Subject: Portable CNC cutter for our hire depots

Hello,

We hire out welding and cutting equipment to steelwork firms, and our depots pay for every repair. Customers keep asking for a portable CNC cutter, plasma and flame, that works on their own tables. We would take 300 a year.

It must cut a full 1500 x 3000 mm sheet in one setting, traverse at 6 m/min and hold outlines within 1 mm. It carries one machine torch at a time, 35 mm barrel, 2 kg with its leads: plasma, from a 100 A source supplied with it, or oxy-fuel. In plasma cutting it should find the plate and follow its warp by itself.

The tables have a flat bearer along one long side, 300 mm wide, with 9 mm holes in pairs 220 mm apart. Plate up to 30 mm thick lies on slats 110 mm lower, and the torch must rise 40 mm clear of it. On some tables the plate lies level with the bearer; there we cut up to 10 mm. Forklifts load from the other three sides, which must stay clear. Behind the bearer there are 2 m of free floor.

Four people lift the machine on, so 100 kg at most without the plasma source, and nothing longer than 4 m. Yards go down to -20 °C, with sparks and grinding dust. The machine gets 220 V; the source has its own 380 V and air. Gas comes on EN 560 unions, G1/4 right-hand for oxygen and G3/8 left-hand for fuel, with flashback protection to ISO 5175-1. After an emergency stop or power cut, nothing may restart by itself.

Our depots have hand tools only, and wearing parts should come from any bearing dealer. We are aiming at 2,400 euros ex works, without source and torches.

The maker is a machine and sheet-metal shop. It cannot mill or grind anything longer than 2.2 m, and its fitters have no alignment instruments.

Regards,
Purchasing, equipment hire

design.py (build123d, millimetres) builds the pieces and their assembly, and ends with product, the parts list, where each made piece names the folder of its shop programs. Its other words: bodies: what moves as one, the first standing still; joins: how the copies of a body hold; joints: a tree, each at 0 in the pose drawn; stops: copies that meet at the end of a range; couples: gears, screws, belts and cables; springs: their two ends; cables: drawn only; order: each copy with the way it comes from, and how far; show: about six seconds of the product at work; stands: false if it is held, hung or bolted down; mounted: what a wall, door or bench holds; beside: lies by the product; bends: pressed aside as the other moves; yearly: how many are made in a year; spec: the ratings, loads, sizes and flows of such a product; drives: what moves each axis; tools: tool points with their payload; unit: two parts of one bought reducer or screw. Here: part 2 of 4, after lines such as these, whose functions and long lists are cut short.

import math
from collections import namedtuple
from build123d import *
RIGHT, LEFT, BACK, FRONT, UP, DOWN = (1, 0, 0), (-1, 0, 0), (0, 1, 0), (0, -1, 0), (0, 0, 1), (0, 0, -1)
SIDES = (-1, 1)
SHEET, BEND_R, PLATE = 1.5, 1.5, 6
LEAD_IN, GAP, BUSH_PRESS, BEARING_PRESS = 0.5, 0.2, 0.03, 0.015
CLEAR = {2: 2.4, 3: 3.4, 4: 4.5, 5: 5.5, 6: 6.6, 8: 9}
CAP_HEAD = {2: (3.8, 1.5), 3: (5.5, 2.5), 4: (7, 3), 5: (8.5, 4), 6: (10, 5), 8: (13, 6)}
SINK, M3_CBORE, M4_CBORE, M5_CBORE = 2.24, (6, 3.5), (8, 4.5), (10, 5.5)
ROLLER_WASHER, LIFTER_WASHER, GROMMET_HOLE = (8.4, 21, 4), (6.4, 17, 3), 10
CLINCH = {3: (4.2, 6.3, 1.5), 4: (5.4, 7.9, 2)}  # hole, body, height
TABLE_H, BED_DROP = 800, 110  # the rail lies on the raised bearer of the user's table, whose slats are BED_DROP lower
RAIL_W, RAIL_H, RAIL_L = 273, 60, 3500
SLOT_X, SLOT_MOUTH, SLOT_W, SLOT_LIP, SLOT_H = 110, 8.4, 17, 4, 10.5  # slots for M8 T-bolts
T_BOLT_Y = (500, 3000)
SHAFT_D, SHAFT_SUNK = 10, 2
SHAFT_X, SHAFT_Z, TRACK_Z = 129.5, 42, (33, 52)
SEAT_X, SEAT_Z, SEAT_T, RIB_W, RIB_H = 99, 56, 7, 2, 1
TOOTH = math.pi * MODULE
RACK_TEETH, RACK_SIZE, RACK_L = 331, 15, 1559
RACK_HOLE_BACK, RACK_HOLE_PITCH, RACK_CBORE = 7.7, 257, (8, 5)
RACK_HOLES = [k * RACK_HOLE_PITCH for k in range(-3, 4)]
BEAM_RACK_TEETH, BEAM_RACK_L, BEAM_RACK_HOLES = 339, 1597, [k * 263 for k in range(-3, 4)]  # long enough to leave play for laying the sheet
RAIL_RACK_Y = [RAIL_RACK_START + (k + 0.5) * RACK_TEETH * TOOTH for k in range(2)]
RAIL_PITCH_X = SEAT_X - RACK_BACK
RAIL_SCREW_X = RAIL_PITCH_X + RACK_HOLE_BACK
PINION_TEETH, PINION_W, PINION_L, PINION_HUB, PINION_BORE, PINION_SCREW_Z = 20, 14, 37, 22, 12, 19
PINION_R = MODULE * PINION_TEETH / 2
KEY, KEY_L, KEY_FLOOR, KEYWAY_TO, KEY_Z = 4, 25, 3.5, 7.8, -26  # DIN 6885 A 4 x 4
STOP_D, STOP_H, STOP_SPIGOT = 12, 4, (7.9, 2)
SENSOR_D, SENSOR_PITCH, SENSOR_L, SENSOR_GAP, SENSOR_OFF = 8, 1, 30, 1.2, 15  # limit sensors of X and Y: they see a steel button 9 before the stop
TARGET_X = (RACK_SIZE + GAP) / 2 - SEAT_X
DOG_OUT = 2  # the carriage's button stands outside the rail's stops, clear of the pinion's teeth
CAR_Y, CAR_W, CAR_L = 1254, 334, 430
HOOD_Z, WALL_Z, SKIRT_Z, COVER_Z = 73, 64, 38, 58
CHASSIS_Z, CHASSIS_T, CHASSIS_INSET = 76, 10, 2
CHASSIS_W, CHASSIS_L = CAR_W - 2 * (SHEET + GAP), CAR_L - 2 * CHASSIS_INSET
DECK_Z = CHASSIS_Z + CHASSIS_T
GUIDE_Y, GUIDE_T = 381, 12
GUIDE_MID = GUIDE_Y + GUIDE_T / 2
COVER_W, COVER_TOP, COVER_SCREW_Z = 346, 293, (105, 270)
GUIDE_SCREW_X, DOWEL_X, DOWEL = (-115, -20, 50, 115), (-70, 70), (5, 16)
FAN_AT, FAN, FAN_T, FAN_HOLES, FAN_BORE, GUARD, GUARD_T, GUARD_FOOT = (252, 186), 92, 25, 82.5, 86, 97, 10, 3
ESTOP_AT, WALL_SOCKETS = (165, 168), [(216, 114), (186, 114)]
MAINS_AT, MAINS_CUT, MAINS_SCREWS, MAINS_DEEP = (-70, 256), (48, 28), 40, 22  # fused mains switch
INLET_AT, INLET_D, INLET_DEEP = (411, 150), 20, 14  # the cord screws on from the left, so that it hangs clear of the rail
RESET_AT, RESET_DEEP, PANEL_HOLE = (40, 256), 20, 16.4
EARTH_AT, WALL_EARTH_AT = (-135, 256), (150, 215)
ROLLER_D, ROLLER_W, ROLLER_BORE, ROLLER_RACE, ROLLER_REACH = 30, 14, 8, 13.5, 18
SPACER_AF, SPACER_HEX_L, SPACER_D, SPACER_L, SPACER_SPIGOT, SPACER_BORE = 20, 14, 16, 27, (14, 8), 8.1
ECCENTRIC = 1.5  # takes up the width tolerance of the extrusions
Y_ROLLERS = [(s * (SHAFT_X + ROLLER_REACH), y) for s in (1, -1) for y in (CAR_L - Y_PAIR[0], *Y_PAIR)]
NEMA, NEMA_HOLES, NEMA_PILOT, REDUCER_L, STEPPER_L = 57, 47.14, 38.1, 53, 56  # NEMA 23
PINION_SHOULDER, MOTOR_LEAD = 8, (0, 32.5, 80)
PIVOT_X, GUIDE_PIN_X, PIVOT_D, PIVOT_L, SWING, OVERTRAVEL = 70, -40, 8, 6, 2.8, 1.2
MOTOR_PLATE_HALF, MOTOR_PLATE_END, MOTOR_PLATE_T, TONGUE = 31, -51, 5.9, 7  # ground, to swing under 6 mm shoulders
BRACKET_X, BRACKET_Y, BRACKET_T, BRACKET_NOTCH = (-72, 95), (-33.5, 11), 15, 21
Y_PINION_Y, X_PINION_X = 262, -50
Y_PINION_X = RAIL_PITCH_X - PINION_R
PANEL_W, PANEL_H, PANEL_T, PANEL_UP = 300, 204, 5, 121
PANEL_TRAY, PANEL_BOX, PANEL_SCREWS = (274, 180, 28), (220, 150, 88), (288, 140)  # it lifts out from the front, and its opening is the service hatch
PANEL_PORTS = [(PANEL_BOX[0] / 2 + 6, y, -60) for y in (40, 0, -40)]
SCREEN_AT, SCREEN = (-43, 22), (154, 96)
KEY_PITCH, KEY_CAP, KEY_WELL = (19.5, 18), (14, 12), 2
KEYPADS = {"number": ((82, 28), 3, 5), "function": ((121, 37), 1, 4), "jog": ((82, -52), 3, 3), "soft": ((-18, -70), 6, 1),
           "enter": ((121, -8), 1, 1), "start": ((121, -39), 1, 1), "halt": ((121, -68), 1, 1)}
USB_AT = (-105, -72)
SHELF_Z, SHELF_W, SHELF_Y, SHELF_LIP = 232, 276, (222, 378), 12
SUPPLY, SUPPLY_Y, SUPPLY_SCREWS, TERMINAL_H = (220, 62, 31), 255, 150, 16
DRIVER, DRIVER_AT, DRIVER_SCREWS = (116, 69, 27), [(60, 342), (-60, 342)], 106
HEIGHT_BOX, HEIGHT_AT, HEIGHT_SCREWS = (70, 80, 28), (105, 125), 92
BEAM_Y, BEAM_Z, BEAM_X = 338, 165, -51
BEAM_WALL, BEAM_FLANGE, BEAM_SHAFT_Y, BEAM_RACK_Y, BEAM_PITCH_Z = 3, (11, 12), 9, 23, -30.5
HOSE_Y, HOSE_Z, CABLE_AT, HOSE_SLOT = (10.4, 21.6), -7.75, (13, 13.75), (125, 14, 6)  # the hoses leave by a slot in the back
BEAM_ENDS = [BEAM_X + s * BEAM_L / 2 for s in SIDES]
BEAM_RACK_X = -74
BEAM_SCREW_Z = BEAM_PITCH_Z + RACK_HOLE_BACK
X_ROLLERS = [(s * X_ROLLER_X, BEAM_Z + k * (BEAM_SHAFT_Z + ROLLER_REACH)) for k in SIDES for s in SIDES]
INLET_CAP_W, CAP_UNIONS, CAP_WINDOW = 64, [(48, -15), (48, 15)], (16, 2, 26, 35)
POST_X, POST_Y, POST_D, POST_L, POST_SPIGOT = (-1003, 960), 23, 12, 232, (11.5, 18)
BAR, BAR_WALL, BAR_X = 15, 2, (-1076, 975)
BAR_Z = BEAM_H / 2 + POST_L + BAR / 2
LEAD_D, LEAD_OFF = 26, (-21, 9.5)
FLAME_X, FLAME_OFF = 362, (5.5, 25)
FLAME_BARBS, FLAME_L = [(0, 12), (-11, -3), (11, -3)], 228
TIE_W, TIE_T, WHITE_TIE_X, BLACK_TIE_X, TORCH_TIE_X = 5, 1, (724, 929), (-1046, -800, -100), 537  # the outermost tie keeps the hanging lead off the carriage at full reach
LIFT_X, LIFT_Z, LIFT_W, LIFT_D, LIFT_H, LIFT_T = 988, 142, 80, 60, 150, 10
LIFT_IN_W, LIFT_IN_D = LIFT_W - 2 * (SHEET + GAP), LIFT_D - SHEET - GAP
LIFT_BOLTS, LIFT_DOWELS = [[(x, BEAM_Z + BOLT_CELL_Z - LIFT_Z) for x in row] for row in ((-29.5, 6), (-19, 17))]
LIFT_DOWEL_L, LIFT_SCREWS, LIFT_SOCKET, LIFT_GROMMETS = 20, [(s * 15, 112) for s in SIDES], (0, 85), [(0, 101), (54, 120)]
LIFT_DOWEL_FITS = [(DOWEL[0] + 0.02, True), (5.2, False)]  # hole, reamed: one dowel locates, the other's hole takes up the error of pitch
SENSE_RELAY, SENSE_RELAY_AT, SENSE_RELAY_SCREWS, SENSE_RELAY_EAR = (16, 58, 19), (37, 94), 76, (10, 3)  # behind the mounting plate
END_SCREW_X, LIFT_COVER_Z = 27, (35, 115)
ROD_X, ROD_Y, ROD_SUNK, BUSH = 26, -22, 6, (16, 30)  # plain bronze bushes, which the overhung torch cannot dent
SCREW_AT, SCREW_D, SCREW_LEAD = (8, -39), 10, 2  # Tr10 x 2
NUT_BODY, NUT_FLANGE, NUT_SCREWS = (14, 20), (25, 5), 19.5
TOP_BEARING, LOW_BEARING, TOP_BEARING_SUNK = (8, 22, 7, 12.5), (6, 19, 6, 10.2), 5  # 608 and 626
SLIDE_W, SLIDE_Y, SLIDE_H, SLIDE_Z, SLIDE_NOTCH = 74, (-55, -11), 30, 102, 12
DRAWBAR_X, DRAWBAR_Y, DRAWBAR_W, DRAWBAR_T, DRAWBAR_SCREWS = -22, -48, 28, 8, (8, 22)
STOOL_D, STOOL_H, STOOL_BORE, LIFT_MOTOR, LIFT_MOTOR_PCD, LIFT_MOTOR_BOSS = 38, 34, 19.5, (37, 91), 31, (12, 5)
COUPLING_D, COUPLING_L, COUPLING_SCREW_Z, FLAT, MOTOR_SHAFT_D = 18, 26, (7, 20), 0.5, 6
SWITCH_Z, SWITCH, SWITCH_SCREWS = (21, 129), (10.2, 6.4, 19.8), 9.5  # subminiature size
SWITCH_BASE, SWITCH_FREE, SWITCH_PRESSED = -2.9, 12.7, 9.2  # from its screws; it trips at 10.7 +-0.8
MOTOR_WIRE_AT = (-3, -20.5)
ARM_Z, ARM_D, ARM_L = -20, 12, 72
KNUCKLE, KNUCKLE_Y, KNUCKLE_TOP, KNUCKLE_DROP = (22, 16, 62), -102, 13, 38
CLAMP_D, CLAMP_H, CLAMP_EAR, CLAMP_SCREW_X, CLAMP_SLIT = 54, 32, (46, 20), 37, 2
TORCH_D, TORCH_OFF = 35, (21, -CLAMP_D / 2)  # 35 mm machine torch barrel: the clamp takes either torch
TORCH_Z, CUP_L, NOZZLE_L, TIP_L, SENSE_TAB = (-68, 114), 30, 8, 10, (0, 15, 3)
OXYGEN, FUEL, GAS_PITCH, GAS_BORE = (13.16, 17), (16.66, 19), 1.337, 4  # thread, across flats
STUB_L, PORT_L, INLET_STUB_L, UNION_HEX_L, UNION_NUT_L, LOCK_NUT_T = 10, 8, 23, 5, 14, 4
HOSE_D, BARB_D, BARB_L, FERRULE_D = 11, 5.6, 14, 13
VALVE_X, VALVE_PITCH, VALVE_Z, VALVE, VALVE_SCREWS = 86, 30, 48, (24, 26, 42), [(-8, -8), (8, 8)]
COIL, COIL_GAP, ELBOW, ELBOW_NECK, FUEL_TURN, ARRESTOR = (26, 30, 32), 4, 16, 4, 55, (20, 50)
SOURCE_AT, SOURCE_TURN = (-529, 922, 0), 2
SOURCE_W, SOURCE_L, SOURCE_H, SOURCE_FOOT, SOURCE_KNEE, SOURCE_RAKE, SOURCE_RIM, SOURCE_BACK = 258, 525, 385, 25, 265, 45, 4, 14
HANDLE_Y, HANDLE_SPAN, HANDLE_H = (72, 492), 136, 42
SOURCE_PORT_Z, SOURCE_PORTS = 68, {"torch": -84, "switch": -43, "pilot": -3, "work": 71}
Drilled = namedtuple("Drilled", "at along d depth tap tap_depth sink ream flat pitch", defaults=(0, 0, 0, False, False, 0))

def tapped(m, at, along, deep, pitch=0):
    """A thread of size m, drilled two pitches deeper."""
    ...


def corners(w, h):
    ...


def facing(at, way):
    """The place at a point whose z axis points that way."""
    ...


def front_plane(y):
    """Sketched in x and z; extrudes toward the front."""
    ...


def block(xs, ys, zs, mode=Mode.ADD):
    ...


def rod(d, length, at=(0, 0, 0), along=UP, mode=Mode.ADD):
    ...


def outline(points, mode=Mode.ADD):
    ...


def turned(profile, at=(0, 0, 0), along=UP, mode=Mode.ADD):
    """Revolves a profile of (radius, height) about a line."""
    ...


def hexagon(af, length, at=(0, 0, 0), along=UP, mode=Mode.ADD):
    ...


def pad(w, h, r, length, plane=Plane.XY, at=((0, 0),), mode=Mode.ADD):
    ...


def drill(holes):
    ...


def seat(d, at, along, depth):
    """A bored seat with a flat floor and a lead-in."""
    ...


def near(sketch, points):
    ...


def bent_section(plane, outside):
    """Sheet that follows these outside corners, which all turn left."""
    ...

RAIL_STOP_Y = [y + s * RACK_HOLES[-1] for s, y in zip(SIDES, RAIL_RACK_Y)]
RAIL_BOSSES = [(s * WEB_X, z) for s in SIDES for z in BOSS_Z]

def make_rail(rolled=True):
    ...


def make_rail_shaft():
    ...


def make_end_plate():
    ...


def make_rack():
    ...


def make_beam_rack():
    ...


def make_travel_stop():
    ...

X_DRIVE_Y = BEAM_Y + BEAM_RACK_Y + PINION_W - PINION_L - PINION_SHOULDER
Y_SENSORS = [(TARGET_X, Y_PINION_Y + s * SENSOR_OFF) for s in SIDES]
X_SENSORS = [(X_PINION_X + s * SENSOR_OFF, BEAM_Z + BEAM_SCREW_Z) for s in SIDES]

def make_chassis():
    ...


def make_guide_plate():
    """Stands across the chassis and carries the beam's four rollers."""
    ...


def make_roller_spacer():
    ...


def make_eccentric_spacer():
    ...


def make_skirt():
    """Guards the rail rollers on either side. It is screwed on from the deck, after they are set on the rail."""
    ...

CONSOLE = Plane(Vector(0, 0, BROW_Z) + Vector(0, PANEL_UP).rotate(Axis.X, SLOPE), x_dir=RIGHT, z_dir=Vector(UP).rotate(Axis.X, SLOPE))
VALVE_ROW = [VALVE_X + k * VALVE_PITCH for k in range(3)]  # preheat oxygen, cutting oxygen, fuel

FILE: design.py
LIFTER_BASE_HOLES = [*[tapped(6, (*p, LIFT_T), DOWN, LIFT_T + 2) for p in LIFT_BOLTS],
                     *[tapped(5, (*p, LIFT_T), DOWN, LIFT_T + 2) for p in LIFT_SCREWS],
                     *[tapped(2, (0, z + s * SWITCH_SCREWS / 2, LIFT_T), DOWN, 5) for z in SWITCH_Z for s in SIDES],
                     *[Drilled((*p, LIFT_T), DOWN, d, LIFT_T, ream=ream) for p, (d, ream) in zip(LIFT_DOWELS, LIFT_DOWEL_FITS)],
                     *[Drilled((*p, LIFT_T), DOWN, d, LIFT_T, flat=True) for p, d in ((LIFT_SOCKET, 20), (LIFT_GROMMETS[0], 16))],
                     *[tapped(4, (s * END_SCREW_X, z, LIFT_T / 2), way, 12) for s in SIDES for z, way in ((LIFT_T, BACK), (LIFT_H - LIFT_T, FRONT))],
                     *[tapped(3, (s * LIFT_IN_W / 2, z, LIFT_T / 2), (-s, 0, 0), 8) for s in SIDES for z in LIFT_COVER_Z]]


def lifter_base_outline():
    with BuildSketch() as plan:
        with Locations((0, LIFT_H / 2)):
            Rectangle(LIFT_IN_W, LIFT_H - 2 * LIFT_T)
    return plan.sketch


def make_lifter_base():
    with BuildPart() as base:
        extrude(lifter_base_outline(), LIFT_T)
        drill(LIFTER_BASE_HOLES)
    return base.part


END_SCREWS = [(s * END_SCREW_X, -LIFT_T / 2) for s in SIDES]
RODS = [(s * ROD_X, ROD_Y) for s in SIDES]
STOOL_SCREWS = corners(LIFT_MOTOR_PCD / math.sqrt(2), LIFT_MOTOR_PCD / math.sqrt(2))
LIFTER_TOP_HOLES = [Drilled((*SCREW_AT, LIFT_T), DOWN, 18, LIFT_T, flat=True), seat(TOP_BEARING[1], (*SCREW_AT, LIFT_T), DOWN, TOP_BEARING_SUNK),
                    *[h for p in END_SCREWS for h in (Drilled((*p, LIFT_T), DOWN, CLEAR[4], LIFT_T), Drilled((*p, LIFT_T), DOWN, *M4_CBORE, flat=True))],
                    Drilled((*MOTOR_WIRE_AT, LIFT_T), DOWN, CLEAR[4], LIFT_T),
                    *[Drilled((SCREW_AT[0] + x, SCREW_AT[1] + y, LIFT_T), DOWN, CLEAR[3], LIFT_T) for x, y in STOOL_SCREWS],
                    *[Drilled((SCREW_AT[0] + x, SCREW_AT[1] + y, 0), UP, *M3_CBORE, flat=True) for x, y in STOOL_SCREWS],
                    *[seat(SHAFT_D + 0.02, (*p, 0), UP, ROD_SUNK) for p in RODS]]
LIFTER_FOOT_HOLES = [Drilled((*SCREW_AT, LIFT_T), DOWN, 15, LOW_BEARING[2] + 2, flat=True), seat(LOW_BEARING[1] - BEARING_PRESS, (*SCREW_AT, LIFT_T), DOWN, LOW_BEARING[2] + 0.5),
                     *[h for p in END_SCREWS for h in (Drilled((*p, LIFT_T), DOWN, CLEAR[4], LIFT_T), Drilled((*p, 0), UP, *M4_CBORE, flat=True))],
                     *[seat(SHAFT_D + 0.02, (*p, LIFT_T), DOWN, ROD_SUNK) for p in RODS]]
DRAWBAR_EDGE = DRAWBAR_X + DRAWBAR_W / 2


def lifter_end_outline(notch):
    with BuildSketch() as plan:
        with Locations((0, -LIFT_IN_D / 2)):
            Rectangle(LIFT_IN_W, LIFT_IN_D)
        fillet(plan.vertices().group_by(Axis.Y)[0], 2)
        if notch:
            with Locations((DRAWBAR_EDGE + 2, DRAWBAR_Y + 2)):
                RectangleRounded(LIFT_W, LIFT_D, 5.5, align=Align.MAX, mode=Mode.SUBTRACT)
    return plan.sketch


def make_lifter_top():
    with BuildPart() as top:
        extrude(lifter_end_outline(notch=False), LIFT_T)
        drill(LIFTER_TOP_HOLES)
    return top.part


def make_lifter_foot():
    with BuildPart() as foot:
        extrude(lifter_end_outline(notch=True), LIFT_T)
        drill(LIFTER_FOOT_HOLES)
    return foot.part


def make_lifter_cover():
    half = LIFT_W / 2
    with BuildPart() as cover:
        extrude(bent_section(Plane.XY, [(-half, 0), (-half, -LIFT_D), (half, -LIFT_D), (half, 0)]), LIFT_H)
        for z in LIFT_COVER_Z:
            rod(CLEAR[3], LIFT_W, (-half, -LIFT_T / 2, z), RIGHT, Mode.SUBTRACT)
    return cover.part


ROD_L = LIFT_H - 2 * (LIFT_T - ROD_SUNK) - 0.4


def make_guide_rod():
    with BuildPart() as guide:
        Cylinder(SHAFT_D / 2, ROD_L)
        chamfer(guide.edges().filter_by(GeomType.CIRCLE), LEAD_IN)
    return guide.part


NUT_POSTS = [(SCREW_AT[0], SCREW_AT[1] + s * NUT_SCREWS / 2) for s in SIDES]
SLIDE_HOLES = [*[seat(BUSH[0] - BUSH_PRESS, (*p, SLIDE_H), DOWN, SLIDE_H) for p in RODS],
               Drilled((*SCREW_AT, SLIDE_H), DOWN, SCREW_D + 1, SLIDE_H),
               Drilled((*SCREW_AT, SLIDE_H), DOWN, NUT_FLANGE[0] + 0.4, NUT_FLANGE[1] + 0.5, flat=True),
               Drilled((*SCREW_AT, SLIDE_H), DOWN, NUT_BODY[0] + 0.4, NUT_BODY[1] + 1, flat=True),
               *[h for p in NUT_POSTS for h in (Drilled((*p, SLIDE_H), DOWN, CLEAR[3], SLIDE_H), Drilled((*p, 0), UP, *M3_CBORE, flat=True))],
               *[tapped(4, (DRAWBAR_X, DRAWBAR_Y, z), BACK, 10) for z in DRAWBAR_SCREWS]]


def slide_outline():
    half, (front, back) = SLIDE_W / 2, SLIDE_Y
    step = [(DRAWBAR_EDGE + 2.5, DRAWBAR_Y), (DRAWBAR_EDGE + 2.5 + DRAWBAR_Y - front, front)]
    with BuildSketch() as plan:
        outline([(-half, back), (-half, DRAWBAR_Y), *step, (half, front), (half, back)])
        fillet(near(plan, step), 5.5)
        with Locations((0, back)):  # the flanks of this notch press the limit switches
            RectangleRounded(2 * SWITCH_PRESSED, 2 * SLIDE_NOTCH, 5.5, mode=Mode.SUBTRACT)
    return plan.sketch


def make_slide():
    with BuildPart() as slide:
        extrude(slide_outline(), SLIDE_H)
        drill(SLIDE_HOLES)
    return slide.part


DRAWBAR_HOLES = [Drilled((0, ARM_Z, DRAWBAR_T), DOWN, CLEAR[6], DRAWBAR_T),
                 *[Drilled((0, SLIDE_Z + z, DRAWBAR_T), DOWN, CLEAR[4], DRAWBAR_T, sink=SINK * 4) for z in DRAWBAR_SCREWS]]


def drawbar_outline():
    low, high = ARM_Z - ARM_D, SLIDE_Z + SLIDE_H - 1
    with BuildSketch() as plan:
        with Locations((0, (low + high) / 2)):
            RectangleRounded(DRAWBAR_W, high - low, 5)
    return plan.sketch


def make_drawbar():
    with BuildPart() as bar:
        extrude(drawbar_outline(), DRAWBAR_T)
        drill(DRAWBAR_HOLES)
    return bar.part


BEARING_PROUD = TOP_BEARING[2] - TOP_BEARING_SUNK
STOOL_ROOF = STOOL_H - LIFT_MOTOR_BOSS[1]
STOOL_INSIDE = [(TOP_BEARING[1] / 2 + LEAD_IN, 0), (TOP_BEARING[1] / 2 + 0.02, LEAD_IN), (TOP_BEARING[1] / 2 + 0.02, BEARING_PROUD), (STOOL_BORE / 2, BEARING_PROUD),
                (STOOL_BORE / 2, STOOL_ROOF), (LIFT_MOTOR_BOSS[0] / 2 + 0.05, STOOL_ROOF), (LIFT_MOTOR_BOSS[0] / 2 + 0.05, STOOL_H)]
STOOL_HOLES = [*[Drilled((*p, STOOL_H), DOWN, CLEAR[3], STOOL_H) for p in STOOL_SCREWS],
               Drilled((0, STOOL_D / 2, BEARING_PROUD + COUPLING_SCREW_Z[1]), FRONT, 6, 11)]


def make_motor_stool():
    """Holds the top bearing down and centres the motor on it."""
    with BuildPart() as stool:
        turned([*STOOL_INSIDE, (STOOL_D / 2, STOOL_H), (STOOL_D / 2, 0)])
        drill(STOOL_HOLES)
    return stool.part


COUPLING_OUTSIDE = [(6, 0), (6, 1), (COUPLING_D / 2, 1), (COUPLING_D / 2, COUPLING_L)]
COUPLING_INSIDE = [(TOP_BEARING[0] / 2 + LEAD_IN, 0), (TOP_BEARING[0] / 2, LEAD_IN), (TOP_BEARING[0] / 2, COUPLING_L / 2), (MOTOR_SHAFT_D / 2, COUPLING_L / 2)]
COUPLING_HOLES = [tapped(4, (0, COUPLING_D / 2, z), FRONT, 8) for z in COUPLING_SCREW_Z]


def make_coupling():
    with BuildPart() as coupling:
        turned([*COUPLING_OUTSIDE, (MOTOR_SHAFT_D / 2, COUPLING_L), *COUPLING_INSIDE[::-1]])
        drill(COUPLING_HOLES)
    return coupling.part


ARM_HOLES = [tapped(6, (0, 0, 0), UP, 12)]


def make_torch_arm():
    with BuildPart() as arm:
        rod(ARM_D, ARM_L)
        chamfer(arm.edges().filter_by(GeomType.CIRCLE), LEAD_IN)
        drill(ARM_HOLES)
    return arm.part


KNUCKLE_HOLES = [Drilled((0, 0, KNUCKLE[1]), DOWN, ARM_D + 0.1, KNUCKLE[1], sink=ARM_D + 1), Drilled((0, -KNUCKLE_DROP, KNUCKLE[1]), DOWN, CLEAR[6], KNUCKLE[1]),
                 tapped(5, (0, KNUCKLE_TOP, KNUCKLE[1] / 2), FRONT, 10)]


def knuckle_outline():
    with BuildSketch() as plan:
        with Locations((0, KNUCKLE_TOP - KNUCKLE[2] / 2)):
            RectangleRounded(KNUCKLE[0], KNUCKLE[2], 6)
    return plan.sketch


def make_knuckle():
    """Slides and swings on the arm to square the torch. Turned upward it lifts the torch by 76, for work that lies level with the rail."""
    with BuildPart() as knuckle:
        extrude(knuckle_outline(), KNUCKLE[1])
        drill(KNUCKLE_HOLES)
    return knuckle.part


CLAMP_HOLES = [seat(TORCH_D + 0.1, (0, 0, CLAMP_H), DOWN, CLAMP_H), tapped(6, (-TORCH_OFF[0], -TORCH_OFF[1], CLAMP_H / 2), FRONT, 11),
               Drilled((CLAMP_SCREW_X, -CLAMP_EAR[1] / 2, CLAMP_H / 2), BACK, CLEAR[5], CLAMP_EAR[1] / 2 - 1),
               tapped(5, (CLAMP_SCREW_X, CLAMP_EAR[1] / 2, CLAMP_H / 2), FRONT, CLAMP_EAR[1] / 2 + 1)]


def clamp_outline():
    r, back, heel = CLAMP_D / 2, -TORCH_OFF[1], -TORCH_OFF[0] - KNUCKLE[0] / 2
    turn = math.atan2(back, heel) + math.acos(r / math.hypot(heel, back))
    with BuildSketch() as plan:
        Circle(r)
        outline([(0, 0), (0, back), (heel, back), (r * math.cos(turn), r * math.sin(turn))])
        with Locations((CLAMP_EAR[0] / 2, 0)):
            RectangleRounded(*CLAMP_EAR, 3)
        fillet([v for v in plan.vertices() if abs(math.hypot(v.X, v.Y) - r) < 0.01 and v.X > r / 2], 5.5)
        fillet(near(plan, [(heel, back)]), 3)
    return plan.sketch


def make_torch_clamp():
    with BuildPart() as clamp:
        extrude(clamp_outline(), CLAMP_H)
        block((0, CLAMP_EAR[0]), (-CLAMP_SLIT / 2, CLAMP_SLIT / 2), (0, CLAMP_H), Mode.SUBTRACT)
        drill(CLAMP_HOLES)
    return clamp.part


# ---------------------------------------------------------------- standard parts
def shank(m, length):
    return [(0, -length), (0.4 * m, -length), (m / 2, 0.1 * m - length)]


def make_cap_screw(m, length):
    head, key = CAP_HEAD[m]
    with BuildPart() as screw:
        turned([*shank(m, length), (m / 2, 0), (head / 2, 0), (head / 2, 0.9 * m), (head / 2 - 0.1 * m, m), (0, m)])
        hexagon(key, 0.55 * m, (0, 0, m), DOWN, Mode.SUBTRACT)
    return screw.part


def make_button_screw(m, length):
    with BuildPart() as screw:
        with BuildSketch(Plane.XZ):
            with BuildLine():
                side = Polyline((0.4 * m, 0.55 * m), (0, 0.55 * m), *shank(m, length), (m / 2, 0), (0.95 * m, 0), (0.95 * m, 0.08 * m))
                RadiusArc(side @ 1, side @ 0, -m)
            make_face()
        revolve(axis=Axis.Z)
        hexagon((m + 1) / 2, 0.35 * m, (0, 0, 0.55 * m), DOWN, Mode.SUBTRACT)
    return screw.part


def make_sunk_screw(m, length):
    with BuildPart() as screw:
        turned([*shank(m, length), (m / 2, (1 - SINK) * m / 2), (SINK * m / 2, 0), (0, 0)])
        hexagon(0.75 * m - 0.5, 0.45 * m, along=DOWN, mode=Mode.SUBTRACT)
    return screw.part


def make_set_screw(m, length):
    with BuildPart() as screw:
        turned([*shank(m, length), (m / 2, 0), (0, 0)])
        hexagon(m / 2, m / 2, along=DOWN, mode=Mode.SUBTRACT)
    return screw.part


def make_shoulder_screw():
    """Head and thread as in ISO 7379; its shoulder stands on z = 0."""
    r, under = PIVOT_D / 2 - 0.02, PIVOT_L
    with BuildPart() as screw:
        turned([*shank(6, 11), (3, 0), (r, 0), (r, under), (6.5, under), (6.5, under + 5.5), (0, under + 5.5)])
        hexagon(4, 3.3, (0, 0, under + 5.5), DOWN, Mode.SUBTRACT)
    return screw.part


def make_t_bolt():
    with BuildPart() as bolt:
        turned([*shank(8, 45), (4, 0), (0, 0)])
        pad(SLOT_W - 1, 20, 2, 5.5)
    return bolt.part


def make_ring(bore, outside, length):
    with BuildPart() as ring:
        rod(outside, length)
        Hole(bore / 2)
    return ring.part


def make_nut(m, af, height, collar=0):
    with BuildPart() as nut:
        hexagon(af, height)
        rod(af - 1, height + collar)
        Hole(m / 2)
    return nut.part


def make_clinch_nut(m):
    hole, body, high = CLINCH[m]
    with BuildPart() as nut:
        turned([(m / 2, -0.9), (hole / 2, -0.9), (hole / 2, 0), (body / 2, 0), (body / 2, high), (m / 2, high)])
    return nut.part


def make_dowel(length):
    with BuildPart() as dowel:
        rod(DOWEL[0], length)
        chamfer(dowel.edges().filter_by(GeomType.CIRCLE), LEAD_IN)
    return dowel.part


def key_outline():
    with BuildSketch(Plane((KEY_FLOOR, 0, KEY_Z), x_dir=UP, z_dir=RIGHT)) as plan:
        SlotOverall(KEY_L, KEY)
    return plan.sketch


def make_shaft_key():
    with BuildPart() as key:
        extrude(key_outline(), KEY)
    return key.part


# ---------------------------------------------------------------- bought units
def make_roller():
    """The grooved outer ring with its seals."""
    half, r = ROLLER_W / 2, ROLLER_RACE / 2 + 0.03
    with BuildPart() as roller:
        turned([(r, 0.5 - half), (11, 0.5 - half), (11, -half), (ROLLER_D / 2, -half), (ROLLER_D / 2, half), (11, half), (11, half - 0.5), (r, half - 0.5)])
        Torus(ROLLER_REACH + 0.08, SHAFT_D / 2 + 0.1, mode=Mode.SUBTRACT)
    return roller.part


def make_gearmotor():
    with BuildPart() as motor:
        for start, length, corner in ((0, REDUCER_L, 2), (REDUCER_L, 6, 4), (REDUCER_L + 6, STEPPER_L - 16, 8), (REDUCER_L + STEPPER_L - 10, 10, 4)):
            with BuildSketch(Plane.XY.offset(start)) as frame:
                Rectangle(NEMA, NEMA)
                chamfer(frame.vertices(), corner)
            extrude(amount=length)
        rod(NEMA_PILOT, 2, along=DOWN)
        rod(10, 6, MOTOR_LEAD, FRONT)
        rod(15.1, 32, (0, 0, -2), mode=Mode.SUBTRACT)
        for p in corners(NEMA_HOLES, NEMA_HOLES):
            rod(4, 10, (*p, 0), mode=Mode.SUBTRACT)
    return motor.part


def make_gearmotor_shaft():
    r, end = PINION_BORE / 2 - 0.01, 3 - PINION_SHOULDER - PINION_L
    with BuildPart() as output:
        turned([(0, end), (r - LEAD_IN, end), (r, end + LEAD_IN), (r, -PINION_SHOULDER), (7.5, -PINION_SHOULDER), (7.5, 29.9), (0, 29.9)])
        extrude(key_outline(), KEY, mode=Mode.SUBTRACT)
    return output.part


def make_controller():
    face = Plane.XY.offset(PANEL_T)
    with BuildPart() as unit:
        pad(PANEL_W, PANEL_H, 3, PANEL_T)
        chamfer(unit.edges().group_by(Axis.Z)[-1], 1)
        for w, h, deep in (PANEL_TRAY, PANEL_BOX):
            pad(w, h, 3, -deep)
        pad(*SCREEN, 1, -KEY_WELL, face, [SCREEN_AT], Mode.SUBTRACT)
        pad(SCREEN[0] + 8, SCREEN[1] + 8, 3, -0.6, face, [SCREEN_AT], Mode.SUBTRACT)
        for at, across, up in KEYPADS.values():
            pad(across * KEY_PITCH[0] - 4, up * KEY_PITCH[1] - 4, 2, -KEY_WELL / 2, face.offset(-KEY_WELL / 2), [at], Mode.SUBTRACT)
            pad(*KEY_CAP, 2, -KEY_WELL / 2, face, [Pos(*at) * p for p in GridLocations(*KEY_PITCH, across, up).local_locations], Mode.SUBTRACT)
        pad(13, 6, 0.5, -10, face, [USB_AT], Mode.SUBTRACT)  # USB A
        pad(24, 12, 3, -6, Plane.YZ.offset(PANEL_PORTS[0][0]), [p[1:] for p in PANEL_PORTS])
        drill([Drilled((*p, PANEL_T), DOWN, CLEAR[3], PANEL_T, sink=SINK * 3) for p in corners(*PANEL_SCREWS)])
    return unit.part


def make_screen():
    with BuildPart() as screen:
        pad(*SCREEN, 1, KEY_WELL / 2)
    return screen.part


def make_keypad(name):
    """A rubber mat under the fascia, whose keys stand through it."""
    _, across, up = KEYPADS[name]
    with BuildPart() as mat:
        pad(across * KEY_PITCH[0] - 4, up * KEY_PITCH[1] - 4, 2, KEY_WELL / 2)
        pad(*KEY_CAP, 2, KEY_WELL + 1, at=GridLocations(*KEY_PITCH, across, up).local_locations)
    return mat.part


def make_power_supply():
    w, d, h = SUPPLY
    with BuildPart() as supply:
        pad(w, d, 1, TERMINAL_H)
        pad(w - 32, d, 1, h)
        for s in SIDES:
            rod(3, 6, (s * SUPPLY_SCREWS / 2, 0, 0), mode=Mode.SUBTRACT)
    return supply.part


def make_stepper_driver():
    w, d, h = DRIVER
    with BuildPart() as driver:
        pad(w, d, 2, 3)
        block((11 - w / 2, w / 2 - 11), (12 - d / 2, d / 2), (0, h))
        for s in SIDES:
            block((s * 4, s * (w / 2 - 13)), (-d / 2, 0), (0, TERMINAL_H))
            rod(CLEAR[4], 3, (s * DRIVER_SCREWS / 2, 0, 0), mode=Mode.SUBTRACT)
        pad(3, 40, 1, -2, Plane.XY.offset(h), [(8 * k, 6) for k in range(-4, 5)], Mode.SUBTRACT)
    return driver.part


def make_height_controller():
    with BuildPart() as unit:
        pad(*HEIGHT_BOX[:2], 3, HEIGHT_BOX[2])
        pad(30, HEIGHT_SCREWS + 10, 3, 2)
        pad(58, 12, 1, -6, Plane.YZ.offset(-HEIGHT_BOX[0] / 2), [(0, 14)])
        with GridLocations(0, HEIGHT_SCREWS, 1, 2):
            Hole(CLEAR[4] / 2)
    return unit.part


def make_fan():
    with BuildPart() as fan:
        pad(FAN, FAN, 5, FAN_T)
        Hole(FAN_BORE / 2)
        rod(34, FAN_T - 2, (0, 0, 2))
        with Locations((0, 0, FAN_T - 1)), PolarLocations(0, 2, 45, 180):
            Box(FAN, 4, 2)
        with Locations((0, 0, FAN_T / 2 - 1)), PolarLocations(27, 7):
            Box(26, 20, 1.2, rotation=(40, 0, 0))
        with Locations(*corners(FAN_HOLES, FAN_HOLES)):
            Hole(CLEAR[4] / 2)
    return fan.part


def make_fan_guard():
    with BuildPart() as guard:
        pad(GUARD, GUARD, 6, GUARD_T)
        chamfer(guard.edges().group_by(Axis.Z)[-1], 1.5)
        with BuildSketch():
            for r in range(42, 10, -7):
                Circle(r)
                Circle(r - 4.5, mode=Mode.SUBTRACT)
            with PolarLocations(0, 2, 0, 180):
                Rectangle(GUARD, 3, mode=Mode.SUBTRACT)
        extrude(amount=GUARD_T, mode=Mode.SUBTRACT)
        with Locations(*[(*p, GUARD_T) for p in corners(FAN_HOLES, FAN_HOLES)]):
            CounterBoreHole(CLEAR[4] / 2, 4.2, GUARD_T - GUARD_FOOT)
    return guard.part


def make_stop_switch():
    with BuildPart() as switch:
        turned([(0, -34), (10, -34), (10, -12), (11, -12), (11, 0), (14.5, 0), (14.5, 5), (0, 5)])
    return switch.part


def make_stop_mushroom():
    with BuildPart() as head:
        turned([(0, 5), (12, 5), (12, 18), (17, 18), (17, 30), (0, 30)])
        fillet(head.edges().sort_by(Axis.Z)[-1], 6)
    return head.part


def pin_places(count):
    """A ring of pins that leaves room for the key; from seven on, one stands in the middle."""
    ring = count - (count > 6)
    return [Vector(3.8, 0).rotate(Axis.Z, 360 * (k + 0.5) / ring) for k in range(ring)] + [Vector()] * (count - ring)


def make_socket(pins):
    """GX16 panel socket, M16 x 1, keyed. The beam has ten pins and the plasma source four, so that neither plug enters the other's."""
    with BuildPart() as socket:
        turned([(0, -10), (6.5, -10), (6.5, -7), (8, -7), (8, 0), (9.5, 0), (9.5, 2), (8, 2), (8, 8), (6.5, 8), (6.5, 2), (0, 2)])
        block((5.5, 7), (-1, 1), (2, 8))
        for p in pin_places(pins):
            rod(1, 7, p)
    return socket.part


PLUG_L, GLAND_L = 36, 16


def make_plug(pins):
    with BuildPart() as plug:
        turned([(0, 2.5), (6.3, 2.5), (6.3, 8), (8, 8), (8, 3), (9.5, 3), (9.5, 12), (7.5, 12), (7.5, 26), (6, 28), (6, PLUG_L), (0, PLUG_L)])
        block((5.3, 7), (-1.2, 1.2), (2, 8), Mode.SUBTRACT)
        for p in pin_places(pins):
            rod(1.2, 8, p, mode=Mode.SUBTRACT)
    return plug.part


def make_cable_gland():
    with BuildPart() as gland:
        rod(12, PLATE, along=DOWN)
        hexagon(14, 3)
        rod(12, GLAND_L)
        hexagon(14, 8, (0, 0, 6))
        Hole(3.5)
    return gland.part


def make_mains_inlet():
    """Its plug is locked by a screwed ring and clamps the cord."""
    r = INLET_D / 2
    with BuildPart() as inlet:
        turned([(0, -INLET_DEEP), (r - 2, -INLET_DEEP), (r - 2, -9), (r, -9), (r, 0), (r + 3, 0), (r + 3, 2.5), (r, 2.5), (r, 12), (r - 2, 12), (r - 2, 2.5), (0, 2.5)])
        for p in pin_places(3):
            rod(2, 10, p)
    return inlet.part


def make_mains_switch():
    with BuildPart() as switch:
        pad(MAINS_CUT[0] + 10, MAINS_SCREWS + 10, 6, 3)
        pad(MAINS_CUT[0] - 0.6, MAINS_CUT[1] - 0.6, 1, -MAINS_DEEP)
        pad(18, 22, 1, 7, at=[(-11, 0)])
        pad(12, 24, 1, 4, at=[(13, 0)])
        with GridLocations(0, MAINS_SCREWS, 1, 2):
            Hole(CLEAR[3] / 2)
    return switch.part


def make_reset_button():
    with BuildPart() as button:
        turned([(0, -RESET_DEEP), (7, -RESET_DEEP), (7, -10), (8, -10), (8, 0), (9, 0), (9, 4), (6.5, 4), (6.5, 3), (0, 3)])
    return button.part


def make_limit_sensor():
    """Its face is z = 0."""
    with BuildPart() as sensor:
        rod(SENSOR_D, SENSOR_L)
        chamfer(sensor.edges().filter_by(GeomType.CIRCLE), 0.4)
    return sensor.part


def make_earth_lug():
    with BuildPart() as lug:
        rod(9, 1)
        block((0, 8), (-2.5, 2.5), (0, 1))
        block((8, 16), (-2.5, 2.5), (0, 5))
        Hole(2.15)
    return lug.part


def make_grommet():
    r = GROMMET_HOLE / 2
    with BuildPart() as grommet:
        turned([(2.5, -1.5), (r + 2, -1.5), (r + 2, 0), (r, 0), (r, PLATE), (r + 1, PLATE), (r, PLATE + 1.5), (2.5, PLATE + 1.5)])
    return grommet.part


def make_edge_grommet():
    w, h = CAP_WINDOW[2:]
    with BuildPart() as grommet:
        pad(w + 2 * GAP, h + 2 * GAP, 4 + GAP, -PLATE)
        pad(w + 3, h + 3, 5.5, 1.5)
        pad(w - 2, h - 2, 3, 2 * PLATE, Plane.XY.offset(-PLATE), mode=Mode.SUBTRACT)
    return grommet.part


def make_slot_grommet():
    """Lines the beam's hose slot, whose open end is x = 0."""
    length, wide, r = HOSE_SLOT
    with BuildPart() as grommet:
        pad(2 * length, wide, r, -BEAM_WALL)
        pad(2 * length + 3, wide + 3, r + 1.5, 1.5)
        pad(2 * length - 2, wide - 2, r - 1, 2 * BEAM_WALL, Plane.XY.offset(-BEAM_WALL), mode=Mode.SUBTRACT)
        split(bisect_by=Plane.YZ)
    return grommet.part


def barb(at, along):
    r, bore = BARB_D / 2, GAS_BORE / 2
    turned([(bore, 0), (r, 0), (r, BARB_L - 5), (r + 0.4, BARB_L - 5), (r + 0.4, BARB_L - 2), (r - 0.3, BARB_L), (bore, BARB_L)], at, along)


def make_ferrule():
    return make_ring(BARB_D + 0.8, FERRULE_D, BARB_L)


def make_gas_inlet(d, af):
    """A bulkhead union whose shoulder is z = 0."""
    with BuildPart() as inlet:
        hexagon(af, UNION_HEX_L, along=DOWN)
        rod(d, INLET_STUB_L)
        Hole(GAS_BORE / 2)
        barb((0, 0, -UNION_HEX_L), DOWN)
    return inlet.part


def make_hose_end(d, af):
    """Union nut and hose tail as one, on a stub that stands on z = 0"""
    with BuildPart() as end:
        hexagon(af, UNION_NUT_L - 1, (0, 0, 1))
        barb((0, 0, UNION_NUT_L), UP)
        rod(GAS_BORE, UNION_NUT_L, mode=Mode.SUBTRACT)
        rod(d, STUB_L, mode=Mode.SUBTRACT)
    return end.part


def make_gas_elbow(d, tee=False):
    """Screws into the valve above it, with oxygen-safe thread sealant, and has its stub toward -x. The tee runs on, by a swivel nut, to the next valve's elbow."""
    half = ELBOW / 2
    with BuildPart() as elbow:
        Box(ELBOW, ELBOW + 1, ELBOW + 1)
        rod(OXYGEN[0], half + ELBOW_NECK + PORT_L)
        rod(d, STUB_L, (-half, 0, 0), LEFT)
        if tee:
            hexagon(OXYGEN[1], VALVE_PITCH - ELBOW - 1, (half, 0, 0), RIGHT)
            rod(d, STUB_L, (VALVE_PITCH - half, 0, 0), LEFT, Mode.SUBTRACT)
        for along in (UP, LEFT, RIGHT)[:2 + tee]:
            rod(GAS_BORE, VALVE_PITCH, along=along, mode=Mode.SUBTRACT)
    return elbow.part


def make_gas_valve():
    """Flows upward along z; its base faces the front and its stem the back."""
    w, d, h = VALVE
    end = COIL_GAP + COIL[1]
    with BuildPart() as body:
        pad(w, d, 2, h, Plane.XY.offset(-h / 2))
        turned([(0, 0), (8, 0), (8, COIL_GAP), (5, COIL_GAP), (5, end - 1), (4, end - 1), (4, end + 6), (0, end + 6)], (0, d / 2, 0), BACK)
        for s in SIDES:
            rod(OXYGEN[0], PORT_L + 2, (0, 0, s * h / 2), (0, 0, -s), Mode.SUBTRACT)
        for x, z in VALVE_SCREWS:
            rod(4, 8, (x, -d / 2, z), BACK, Mode.SUBTRACT)
    return body.part


def make_arrestor(d):
    """Stands on a valve's outlet."""
    body, length = ARRESTOR
    with BuildPart() as arrestor:
        rod(OXYGEN[0], PORT_L, along=DOWN)
        hexagon(FUEL[1], 8)
        turned([(0, 8), (body / 2, 8), (body / 2, length - 1), (body / 2 - 1, length), (d / 2, length), (d / 2, length + STUB_L), (0, length + STUB_L)])
        Hole(GAS_BORE / 2)
    return arrestor.part


def make_valve_coil():
    with BuildPart() as coil:
        pad(COIL[0], COIL[2], 4, COIL[1])
        Hole(5.1)
    return coil.part


def make_lift_motor():
    (d, length), (boss, high) = LIFT_MOTOR, LIFT_MOTOR_BOSS
    with BuildPart() as motor:
        turned([(0, -high), (boss / 2, -high), (boss / 2, 0), (d / 2, 0), (d / 2, 26), (d / 2 - 0.6, 26), (d / 2 - 0.6, length - 4), (d / 2 - 2, length - 3), (6, length - 3), (6, length), (0, length)])
        rod(MOTOR_SHAFT_D + 0.06, 20, (0, 0, -high), mode=Mode.SUBTRACT)
        for p in STOOL_SCREWS:
            rod(3, 6, (*p, 0), mode=Mode.SUBTRACT)
    return motor.part


def make_lift_motor_shaft():
    with BuildPart() as output:
        rod(MOTOR_SHAFT_D - 0.02, 33.4, (0, 0, -18.5))
        block((-3, 3), (MOTOR_SHAFT_D / 2 - FLAT, 4), (-19, -7), Mode.SUBTRACT)
    return output.part


def make_lead_screw():
    """Located by the top bearing; its lower journal floats."""
    low, top, shoulder = LOW_BEARING[0] / 2 - 0.005, TOP_BEARING[0] / 2, LIFT_H - TOP_BEARING_SUNK
    start, neck, end = LIFT_T - LOW_BEARING[2] - 0.5, LIFT_H + BEARING_PROUD, LIFT_H + BEARING_PROUD + COUPLING_L / 2 - 1
    with BuildPart() as screw:
        turned([(0, start), (low - LEAD_IN, start), (low, start + LEAD_IN), (low, LIFT_T), (SCREW_D / 2, LIFT_T), (SCREW_D / 2, shoulder), (top, shoulder),
                (top, neck), (top - 0.01, neck), (top - 0.01, end - LEAD_IN), (top - LEAD_IN, end), (0, end)])
        block((-top, top), (top - FLAT, top), (neck + 2, end), Mode.SUBTRACT)
    return screw.part

def make_lead_nut():
    with BuildPart() as nut:
        rod(*NUT_FLANGE, along=DOWN)
        rod(*NUT_BODY, along=DOWN)
        Hole(SCREW_D / 2 + 0.05)
        with GridLocations(0, NUT_SCREWS, 1, 2):
            Hole(1.5)
    return nut.part


def make_limit_switch():
    """Lies on z = 0 with its screws on x = 0, its lever toward +x and its tags toward -x."""
    w, thick, length = SWITCH
    with BuildPart() as switch:
        pad(w, length, 0.5, thick, at=[(SWITCH_BASE + w / 2, 0)])
        for y in (-8, 0, 8):
            block((SWITCH_BASE - 3.5, 0), (y - 0.3, y + 0.3), (2, 4.4))
        with GridLocations(0, SWITCH_SCREWS, 1, 2):
            Hole(CLEAR[2] / 2)
    return switch.part


def make_switch_lever():
    root, crest = SWITCH_BASE + SWITCH[0], SWITCH_FREE - 0.3
    line = [(root, -9), (root, -6), (SWITCH_PRESSED - 0.4, 4), (crest, 8), (crest - 1.5, 10)]
    with BuildPart() as lever:
        with BuildSketch(Plane.XY.offset(1.5)):
            outline([*line, *[(x + 0.3, y) for x, y in line[::-1]]])
        extrude(amount=3.6)
    return lever.part


def make_plasma_torch():
    r, (low, high) = TORCH_D / 2, TORCH_Z
    with BuildPart() as torch:
        turned([(0, low), (r - 1, low), (r, low + 1), (r, high - 14), (LEAD_D / 2 + 1.5, high), (0, high)])
    return torch.part


def make_shield_cup():
    with BuildPart() as cup:
        turned([(0, 0), (14, 0), (14, -14), (8, -CUP_L), (0, -CUP_L)])
    return cup.part


def make_nozzle():
    with BuildPart() as nozzle:
        turned([(0.8, 0), (6, 0), (6, -4.5), (2.5, -NOZZLE_L), (0.8, -NOZZLE_L)])
    return nozzle.part


def make_sense_cap():
    """Sits on the ceramic cup, clear of the nozzle; the height controller finds the plate when it touches."""
    with BuildPart() as cap:
        turned([(9.5, 4), (8, 0), (7.2, 0), (7.2, -5), (3.4, 1 - TIP_L), (2, 1 - TIP_L), (2, -TIP_L), (3.8, -TIP_L), (8.2, -5.4), (9, 0), (10.5, 4)])
        block((-2, 2), (9.6, SENSE_TAB[1]), (SENSE_TAB[2] - 0.5, SENSE_TAB[2] + 0.5))
    return cap.part


def make_sense_relay():
    """Connects the sense cap only while the plate is sought, and keeps the arc and its starting spark off the control wires."""
    wide, thick = SENSE_RELAY_EAR
    with BuildPart() as relay:
        pad(*SENSE_RELAY[:2], 2, SENSE_RELAY[2])
        pad(wide, SENSE_RELAY_SCREWS + wide, 3, thick)
        with GridLocations(0, SENSE_RELAY_SCREWS, 1, 2):
            Hole(CLEAR[3] / 2)
    return relay.part


def make_flame_torch():
    """Lies along x from the tip of its nozzle."""
    r, end = TORCH_D / 2, FLAME_L - BARB_L
    with BuildPart() as torch:
        turned([(0, 0), (3.5, 0), (8, 22), (8, 44), (r - 1, 50), (r, 51), (r, 128), (12, 130), (12, 165), (r, 167), (r, end), (0, end)], along=RIGHT)
        hexagon(24, 12, (34, 0, 0), RIGHT)
        hexagon(27, 8, (132, 0, 0), RIGHT)
        for x, way in ((192, UP), (192, BACK), (152, Vector(UP).rotate(Axis.X, -60))):
            turned([(0, 0), (4, 0), (4, 24), (10, 24), (11, 26), (11, 32), (8, 35), (0, 35)], (x, 0, 0), way)
        for y, z in FLAME_BARBS:
            barb((end, y, z), RIGHT)
    return torch.part


def make_cable_tie(*bundles):
    """A band drawn round the hose bar and the round things (centre, diameter) that lie on it."""
    rounds = [*[(Vector(p), BAR_WALL) for p in corners(BAR - 2 * BAR_WALL, BAR - 2 * BAR_WALL)], *[(Vector(p), d / 2) for p, d in bundles]]
    spans = []
    for a, ra in rounds:
        for b, rb in rounds:
            if (b - a).length > abs(ra - rb):
                out = (b - a).normalized().rotate(Axis.Z, -math.degrees(math.acos((ra - rb) / (b - a).length)))
                if all(c.dot(out) + r < a.dot(out) + ra + 1e-6 for c, r in rounds):
                    spans.append((math.atan2(out.Y, out.X), out, a, ra, b, rb))
    spans.sort(key=lambda span: span[0])
    with BuildPart() as tie:
        with BuildSketch(Plane.YZ):
            for more, mode in ((TIE_T, Mode.ADD), (0, Mode.SUBTRACT)):
                with BuildLine():
                    for (_, out, a, ra, b, rb), after in zip(spans, [*spans[1:], spans[0]]):
                        run = Line(a + out * (ra + more), b + out * (rb + more))
                        TangentArc(run @ 1, b + after[1] * (rb + more), tangent=run % 1)
                make_face(mode=mode)
            with Locations((0, -BAR / 2 - TIE_T - 2)):
                Rectangle(6, 5)
        extrude(amount=TIE_W / 2, both=True)
    return tie.part


def source_body(inset, front, back, mode=Mode.ADD):
    """The case's shape, smaller all round by the inset, from its raked front (moved back by front) to y = back, or 6 thick."""
    face = [(front, 0), (front, SOURCE_KNEE), (front + SOURCE_RAKE, SOURCE_H)]
    with BuildPart(mode=Mode.PRIVATE) as body:
        with BuildSketch(Plane.YZ):
            outline(face + ([(back, SOURCE_H), (back, 0)] if back else [(y + 6, z) for y, z in face[::-1]]))
        extrude(amount=SOURCE_W, both=True)
        pad(SOURCE_W - 2 * inset, SOURCE_H - SOURCE_FOOT - 2 * inset, 16 - inset, 2 * SOURCE_L, front_plane(SOURCE_L), [(0, (SOURCE_H + SOURCE_FOOT) / 2)], Mode.INTERSECT)
    add(body.part, mode=mode)


def make_source_case():
    with BuildPart() as case:
        source_body(0, 0, SOURCE_L - SOURCE_BACK)
        for front in (-2, 3):
            source_body(SOURCE_RIM, front, 0, Mode.SUBTRACT)
        for s in SIDES:
            louvres = [(y, z) for y in (150, 260, 370) for z in range(80, 180, 16)]
            pad(80, 6, 2, -3 * s, Plane.YZ.offset(s * SOURCE_W / 2), louvres, Mode.SUBTRACT)
    return case.part


FASCIA = Plane((0, 3, SOURCE_KNEE), x_dir=RIGHT, z_dir=(0, SOURCE_KNEE - SOURCE_H, SOURCE_RAKE))
DIAL_AT = (10, 52)


def make_source_front():
    with BuildPart() as front:
        source_body(SOURCE_RIM, 3, 0)
        pad(56, 28, 2, -2, FASCIA, [(-72, 50)], Mode.SUBTRACT)
        pad(16, 22, 2, 4, FASCIA, [(90, 42), (90, 92)])
        pad(7, 7, 3.4, 2, FASCIA, [(x, 98) for x in range(-24, 60, 24)])
        pad(SOURCE_W - 16, 3, 1, 1.5, front_plane(3), [(0, SOURCE_KNEE - 6), (0, SOURCE_KNEE - 50)])
        pad(96, 7, 2, -4, front_plane(3), [(s * 60, z) for s in SIDES for z in range(120, 200, 12)], Mode.SUBTRACT)
        for name, x in SOURCE_PORTS.items():
            rod(32 if name in ("torch", "work") else 18, 8, (x, 3, SOURCE_PORT_Z), FRONT)
    return front.part


SOURCE_CNC = (85, SOURCE_L + 25, 90)


def make_source_back():
    """Rear frame with the fan grille, the CNC plug and the air filter-regulator"""
    with BuildPart() as back:
        pad(SOURCE_W, SOURCE_H - SOURCE_FOOT, 16, SOURCE_BACK, front_plane(SOURCE_L), [(0, (SOURCE_H + SOURCE_FOOT) / 2)])
        pad(130, 7, 2, 4, front_plane(SOURCE_L), [(-25, z) for z in range(60, 180, 14)], Mode.SUBTRACT)
        rod(18, SOURCE_CNC[1] - SOURCE_L, SOURCE_CNC, FRONT)
        block((20, 60), (SOURCE_L, SOURCE_L + 44), (240, 275))
        turned([(0, 185), (10, 185), (17, 198), (17, 260), (13, 260), (13, 300), (0, 300)], (40, SOURCE_L + 24, 0))
    return back.part


def make_source_handle():
    half = HANDLE_SPAN / 2
    with BuildPart() as handle:
        with BuildLine(Plane.XZ):
            FilletPolyline((-half, 0), (-half, HANDLE_H), (half, HANDLE_H), (half, 0), radius=26)
        with BuildSketch():
            with Locations((-half, 0)):
                RectangleRounded(14, 24, 5)
        sweep()
        pad(22, 30, 5, 6, at=[(s * half, 0) for s in SIDES])
    return handle.part


def make_stub(d, tip, length):
    """A tapered foot, knob, plug or boot."""
    with BuildPart() as stub:
        turned([(0, 0), (d / 2, 0), (d / 2, length / 2), (tip / 2, length), (0, length)])
    return stub.part


def make_work_clamp():
    with BuildPart() as clamp:
        with BuildSketch() as side:
            outline([(0, -6), (0, 6), (75, 6), (5, 44), (11, 54), (95, 22), (150, 16), (150, 2), (95, -10)])
            fillet(side.vertices(), 2)
        extrude(amount=24)
    return clamp.part


# ---------------------------------------------------------------- places
RAIL = Pos(0, 0, TABLE_H)
CAR = RAIL * Pos(0, CAR_Y, 0)
BEAM = CAR * Pos(0, BEAM_Y, BEAM_Z)
LIFT = CAR * Pos(LIFT_X, BEAM_Y - PLATE, LIFT_Z)
SPINDLE = LIFT * Pos(*SCREW_AT)
SLIDE = LIFT * Pos(0, 0, SLIDE_Z)
ARM = LIFT * Pos(DRAWBAR_X, 0, ARM_Z)
TORCH = ARM * Pos(TORCH_OFF[0], KNUCKLE_Y - KNUCKLE[1] + TORCH_OFF[1], -KNUCKLE_DROP)
VALVES = [LIFT * Pos(x, PLATE + VALVE[1] / 2, VALVE_Z) for x in VALVE_ROW]
ELBOWS = [valve * Pos(0, 0, -VALVE[2] / 2 - ELBOW_NECK - ELBOW / 2) * Rot(0, 0, -turn) for valve, turn in zip(VALVES, (0, 0, FUEL_TURN))]
ARRESTORS = [valve * Pos(0, 0, VALVE[2] / 2) for valve in VALVES]
FEEDS = [elbow * facing((-ELBOW / 2, 0, 0), LEFT) for elbow in ELBOWS[::2]]
OUTLETS = [arrestor * Pos(0, 0, ARRESTOR[1]) for arrestor in ARRESTORS]
GAS_INLETS = [BEAM * facing((BEAM_ENDS[0], *p), LEFT) for p in CAP_UNIONS]
GLAND = BEAM * facing((BEAM_ENDS[0] - PLATE, *CABLE_AT), LEFT)
HOSE_BAR = BEAM * Pos(0, POST_Y, BAR_Z)
FLAME = HOSE_BAR * Pos(FLAME_X, *FLAME_OFF)
PANEL = CAR * CONSOLE.location
SHELF = CAR * Pos(0, 0, SHELF_Z + SHEET)
SOURCE = Pos(*SOURCE_AT) * Rot(0, 0, SOURCE_TURN)
WORK_CLAMP = Pos(-440, 1640, 0) * Rot(0, 0, -90)
UPRIGHT, SIDEWAYS, OVER = Plane.XZ.location, Plane.YZ.location, Rot(180, 0, 0)
MAINS = CAR * Pos(MAINS_AT[0], CAR_L, MAINS_AT[1]) * Rot(-90, 0, 0)
INLET = CAR * facing((-COVER_W / 2, *INLET_AT), LEFT)
RESET = CAR * facing((RESET_AT[0], CAR_L, RESET_AT[1]), BACK)
EARTHS = [*[CAR * Pos(EARTH_AT[0], y, EARTH_AT[1]) * Rot(90 * s, 0, 0) for s, y in zip(SIDES, (GUIDE_Y + GUIDE_T, CAR_L - SHEET))],
          CAR * Pos(CAR_W / 2 - SHEET, *WALL_EARTH_AT) * SIDEWAYS * OVER]
DRIVES = [CAR * Plane((Y_PINION_X, Y_PINION_Y, DECK_Z + BRACKET_T + MOTOR_PLATE_T), x_dir=FRONT, z_dir=UP).location,
          CAR * Pos(X_PINION_X, X_DRIVE_Y, BEAM_Z + BEAM_PITCH_Z - PINION_R) * UPRIGHT]
RACK_AHEAD = (CAR_Y + Y_PINION_Y - RAIL_RACK_Y[0], BEAM_RACK_X - X_PINION_X)
ROTORS = [drive * Rot(0, 0, -math.degrees((ahead + TOOTH / 2) % TOOTH / PINION_R)) for drive, ahead in zip(DRIVES, RACK_AHEAD)]
PINIONS = [rotor * Pos(0, 0, -PINION_SHOULDER - PINION_L) for rotor in ROTORS]
RACKS = [*[RAIL * Pos(RAIL_PITCH_X, y, SEAT_Z) * Rot(0, 0, 90) for y in RAIL_RACK_Y], BEAM * Pos(BEAM_RACK_X, BEAM_RACK_Y, BEAM_PITCH_Z) * Rot(-90, 0, 0)]
RACK_SEATS = [rack * Pos(x, -RACK_HOLE_BACK, RACK_SIZE) for rack, holes in zip(RACKS, (RACK_HOLES, RACK_HOLES, BEAM_RACK_HOLES)) for x in holes]
RACK_END_SEATS = (0, 13, 14, 20)
RACK_STOPS = [RACK_SEATS[k] for k in RACK_END_SEATS]
DOGS = [CAR * facing((RAIL_SCREW_X + DOG_OUT, Y_PINION_Y, CHASSIS_Z), DOWN), CAR * facing((X_PINION_X, GUIDE_Y, BEAM_Z + BEAM_SCREW_Z), FRONT)]
TARGETS = [RAIL * Pos(TARGET_X, y, SEAT_Z) for y in RAIL_STOP_Y]
SENSORS = [*[CAR * Pos(*p, SEAT_Z + STOP_H + SENSOR_GAP) for p in Y_SENSORS],
           *[CAR * facing((x, BEAM_Y + BEAM_RACK_Y + RACK_SIZE + STOP_H + SENSOR_GAP, z), BACK) for x, z in X_SENSORS]]
SENSOR_NUTS = [*[CAR * Pos(*p, DECK_Z) for p in Y_SENSORS], *[CAR * facing((x, GUIDE_Y + GUIDE_T, z), BACK) for x, z in X_SENSORS]]
AXLES = [*[CAR * Plane((x, y, CHASSIS_Z), x_dir=BACK, z_dir=DOWN).location for x, y in Y_ROLLERS], *[CAR * Pos(x, GUIDE_Y, z) * UPRIGHT for x, z in X_ROLLERS]]
AXLE_BACKS = [axle * Pos(0, 0, -(CHASSIS_T if k < len(Y_ROLLERS) else GUIDE_T)) * OVER for k, axle in enumerate(AXLES)]
FIXED_AXLES, SET_AXLES = (0, 1, 2, 6, 7), (3, 4, 5, 8, 9)
BEAM_SOCKET, SOURCE_SOCKET = [CAR * facing((-CAR_W / 2, *p), LEFT) for p in WALL_SOCKETS]
SOCKETS = [BEAM_SOCKET, LIFT * facing((LIFT_SOCKET[0], PLATE, LIFT_SOCKET[1]), BACK)]
TIP = TORCH * Pos(0, 0, TORCH_Z[0] - CUP_L)
ESTOP = CAR * facing((-CAR_W / 2, *ESTOP_AT), LEFT)
SWITCHES = [LIFT * Pos(0, -LIFT_T, z) * UPRIGHT * Rot(0, 0, turn) for z, turn in zip(SWITCH_Z, (180, 0))]
COUPLING = SPINDLE * Pos(0, 0, LIFT_H + BEARING_PROUD)
PORTS = {name: SOURCE * facing((x, -5, SOURCE_PORT_Z), FRONT) for name, x in SOURCE_PORTS.items()}
BOOT_D, BOOT_L, WORK_PLUG_L, TORCH_NUT_L, PILOT_L = 32, 56, 62, 18, 16
BOOT = facing((-715, 888, BOOT_D / 2), Vector(RIGHT).rotate(Axis.Z, -30))


def on_panel(name):
    return PANEL * Pos(*KEYPADS[name][0], PANEL_T - KEY_WELL)


if __name__ == "__main__":
    def each(piece, places):
        return [place * piece for place in places]

    round_key, bar_tie = make_keypad("start"), make_cable_tie((LEAD_OFF, LEAD_D))
    assembly = Compound(children=[
        RAIL * Pos(0, RAIL_L / 2, 0) * make_rail(),  # Rail-1
        *each(make_rail_shaft(), [RAIL * facing((s * SHAFT_X, RAIL_L / 2, SHAFT_Z), BACK) for s in (1, -1)]),  # Rail shaft
        *each(make_end_plate(), [RAIL * Pos(0, PLATE, 0) * UPRIGHT, RAIL * Pos(0, RAIL_L - PLATE, 0) * Rot(0, 0, 180) * UPRIGHT]),  # End plate
        *each(make_sunk_screw(6, 20), [RAIL * facing((x, y, z), way) for y, way in ((0, FRONT), (RAIL_L, BACK)) for x, z in RAIL_BOSSES]),  # End plate screw
        *each(make_t_bolt(), [RAIL * Pos(s * SLOT_X, y, SLOT_LIP) for y in T_BOLT_Y for s in SIDES]),  # Table bolt
        *each(make_rack(), RACKS[:2]),  # Rack
        RACKS[2] * make_beam_rack(),  # Beam rack-1
        *each(make_cap_screw(4, 16), [p * Pos(0, 0, -RACK_CBORE[1]) for k, p in enumerate(RACK_SEATS) if k not in RACK_END_SEATS]),  # Rack screw
        *each(make_travel_stop(), RACK_STOPS + DOGS + TARGETS),  # Travel stop
        *each(make_sunk_screw(4, 25), [p * Pos(0, 0, STOP_H) for p in RACK_STOPS]),  # Stop screw
        *each(make_sunk_screw(4, 14), [p * Pos(0, 0, STOP_H) for p in DOGS + TARGETS]),  # Dog screw

        CAR * Pos(0, 0, CHASSIS_Z) * make_chassis(),  # Chassis-1
        CAR * Pos(0, GUIDE_Y + GUIDE_T, DECK_Z) * UPRIGHT * make_guide_plate(),  # Guide plate-1
        *each(make_dowel(DOWEL[1]), [CAR * Pos(x, GUIDE_MID, DECK_Z - DOWEL[1] / 2) for x in DOWEL_X]),  # Dowel
        *each(make_cap_screw(6, 25), [CAR * facing((x, GUIDE_MID, CHASSIS_Z), DOWN) for x in GUIDE_SCREW_X]),  # Guide plate screw
        *each(make_roller_spacer(), [AXLES[k] for k in FIXED_AXLES]),  # Roller spacer
        *each(make_eccentric_spacer(), [AXLES[k] * Pos(ECCENTRIC, 0, 0) for k in SET_AXLES]),  # Eccentric spacer
        *each(make_ring(ROLLER_BORE + 0.02, ROLLER_RACE, ROLLER_W), [p * Pos(0, 0, SPACER_L) for p in AXLES]),  # Roller race
        *each(make_roller(), [p * Pos(0, 0, SPACER_L + ROLLER_W / 2) for p in AXLES]),  # Roller
        *each(make_cap_screw(8, 70), [p * Pos(0, 0, SPACER_L + ROLLER_W) for p in AXLES]),  # Roller bolt
        *each(make_ring(*ROLLER_WASHER), AXLE_BACKS),  # Roller washer
        *each(make_nut(8, 13, 6.8, 2.4), [p * Pos(0, 0, ROLLER_WASHER[2]) for p in AXLE_BACKS]),  # Roller nut
        *each(make_skirt(), [CAR * Pos(s * CHASSIS_W / 2, CAR_L / 2, SKIRT_Z) * Rot(0, 0, -90 * s) for s in SIDES]),  # Skirt
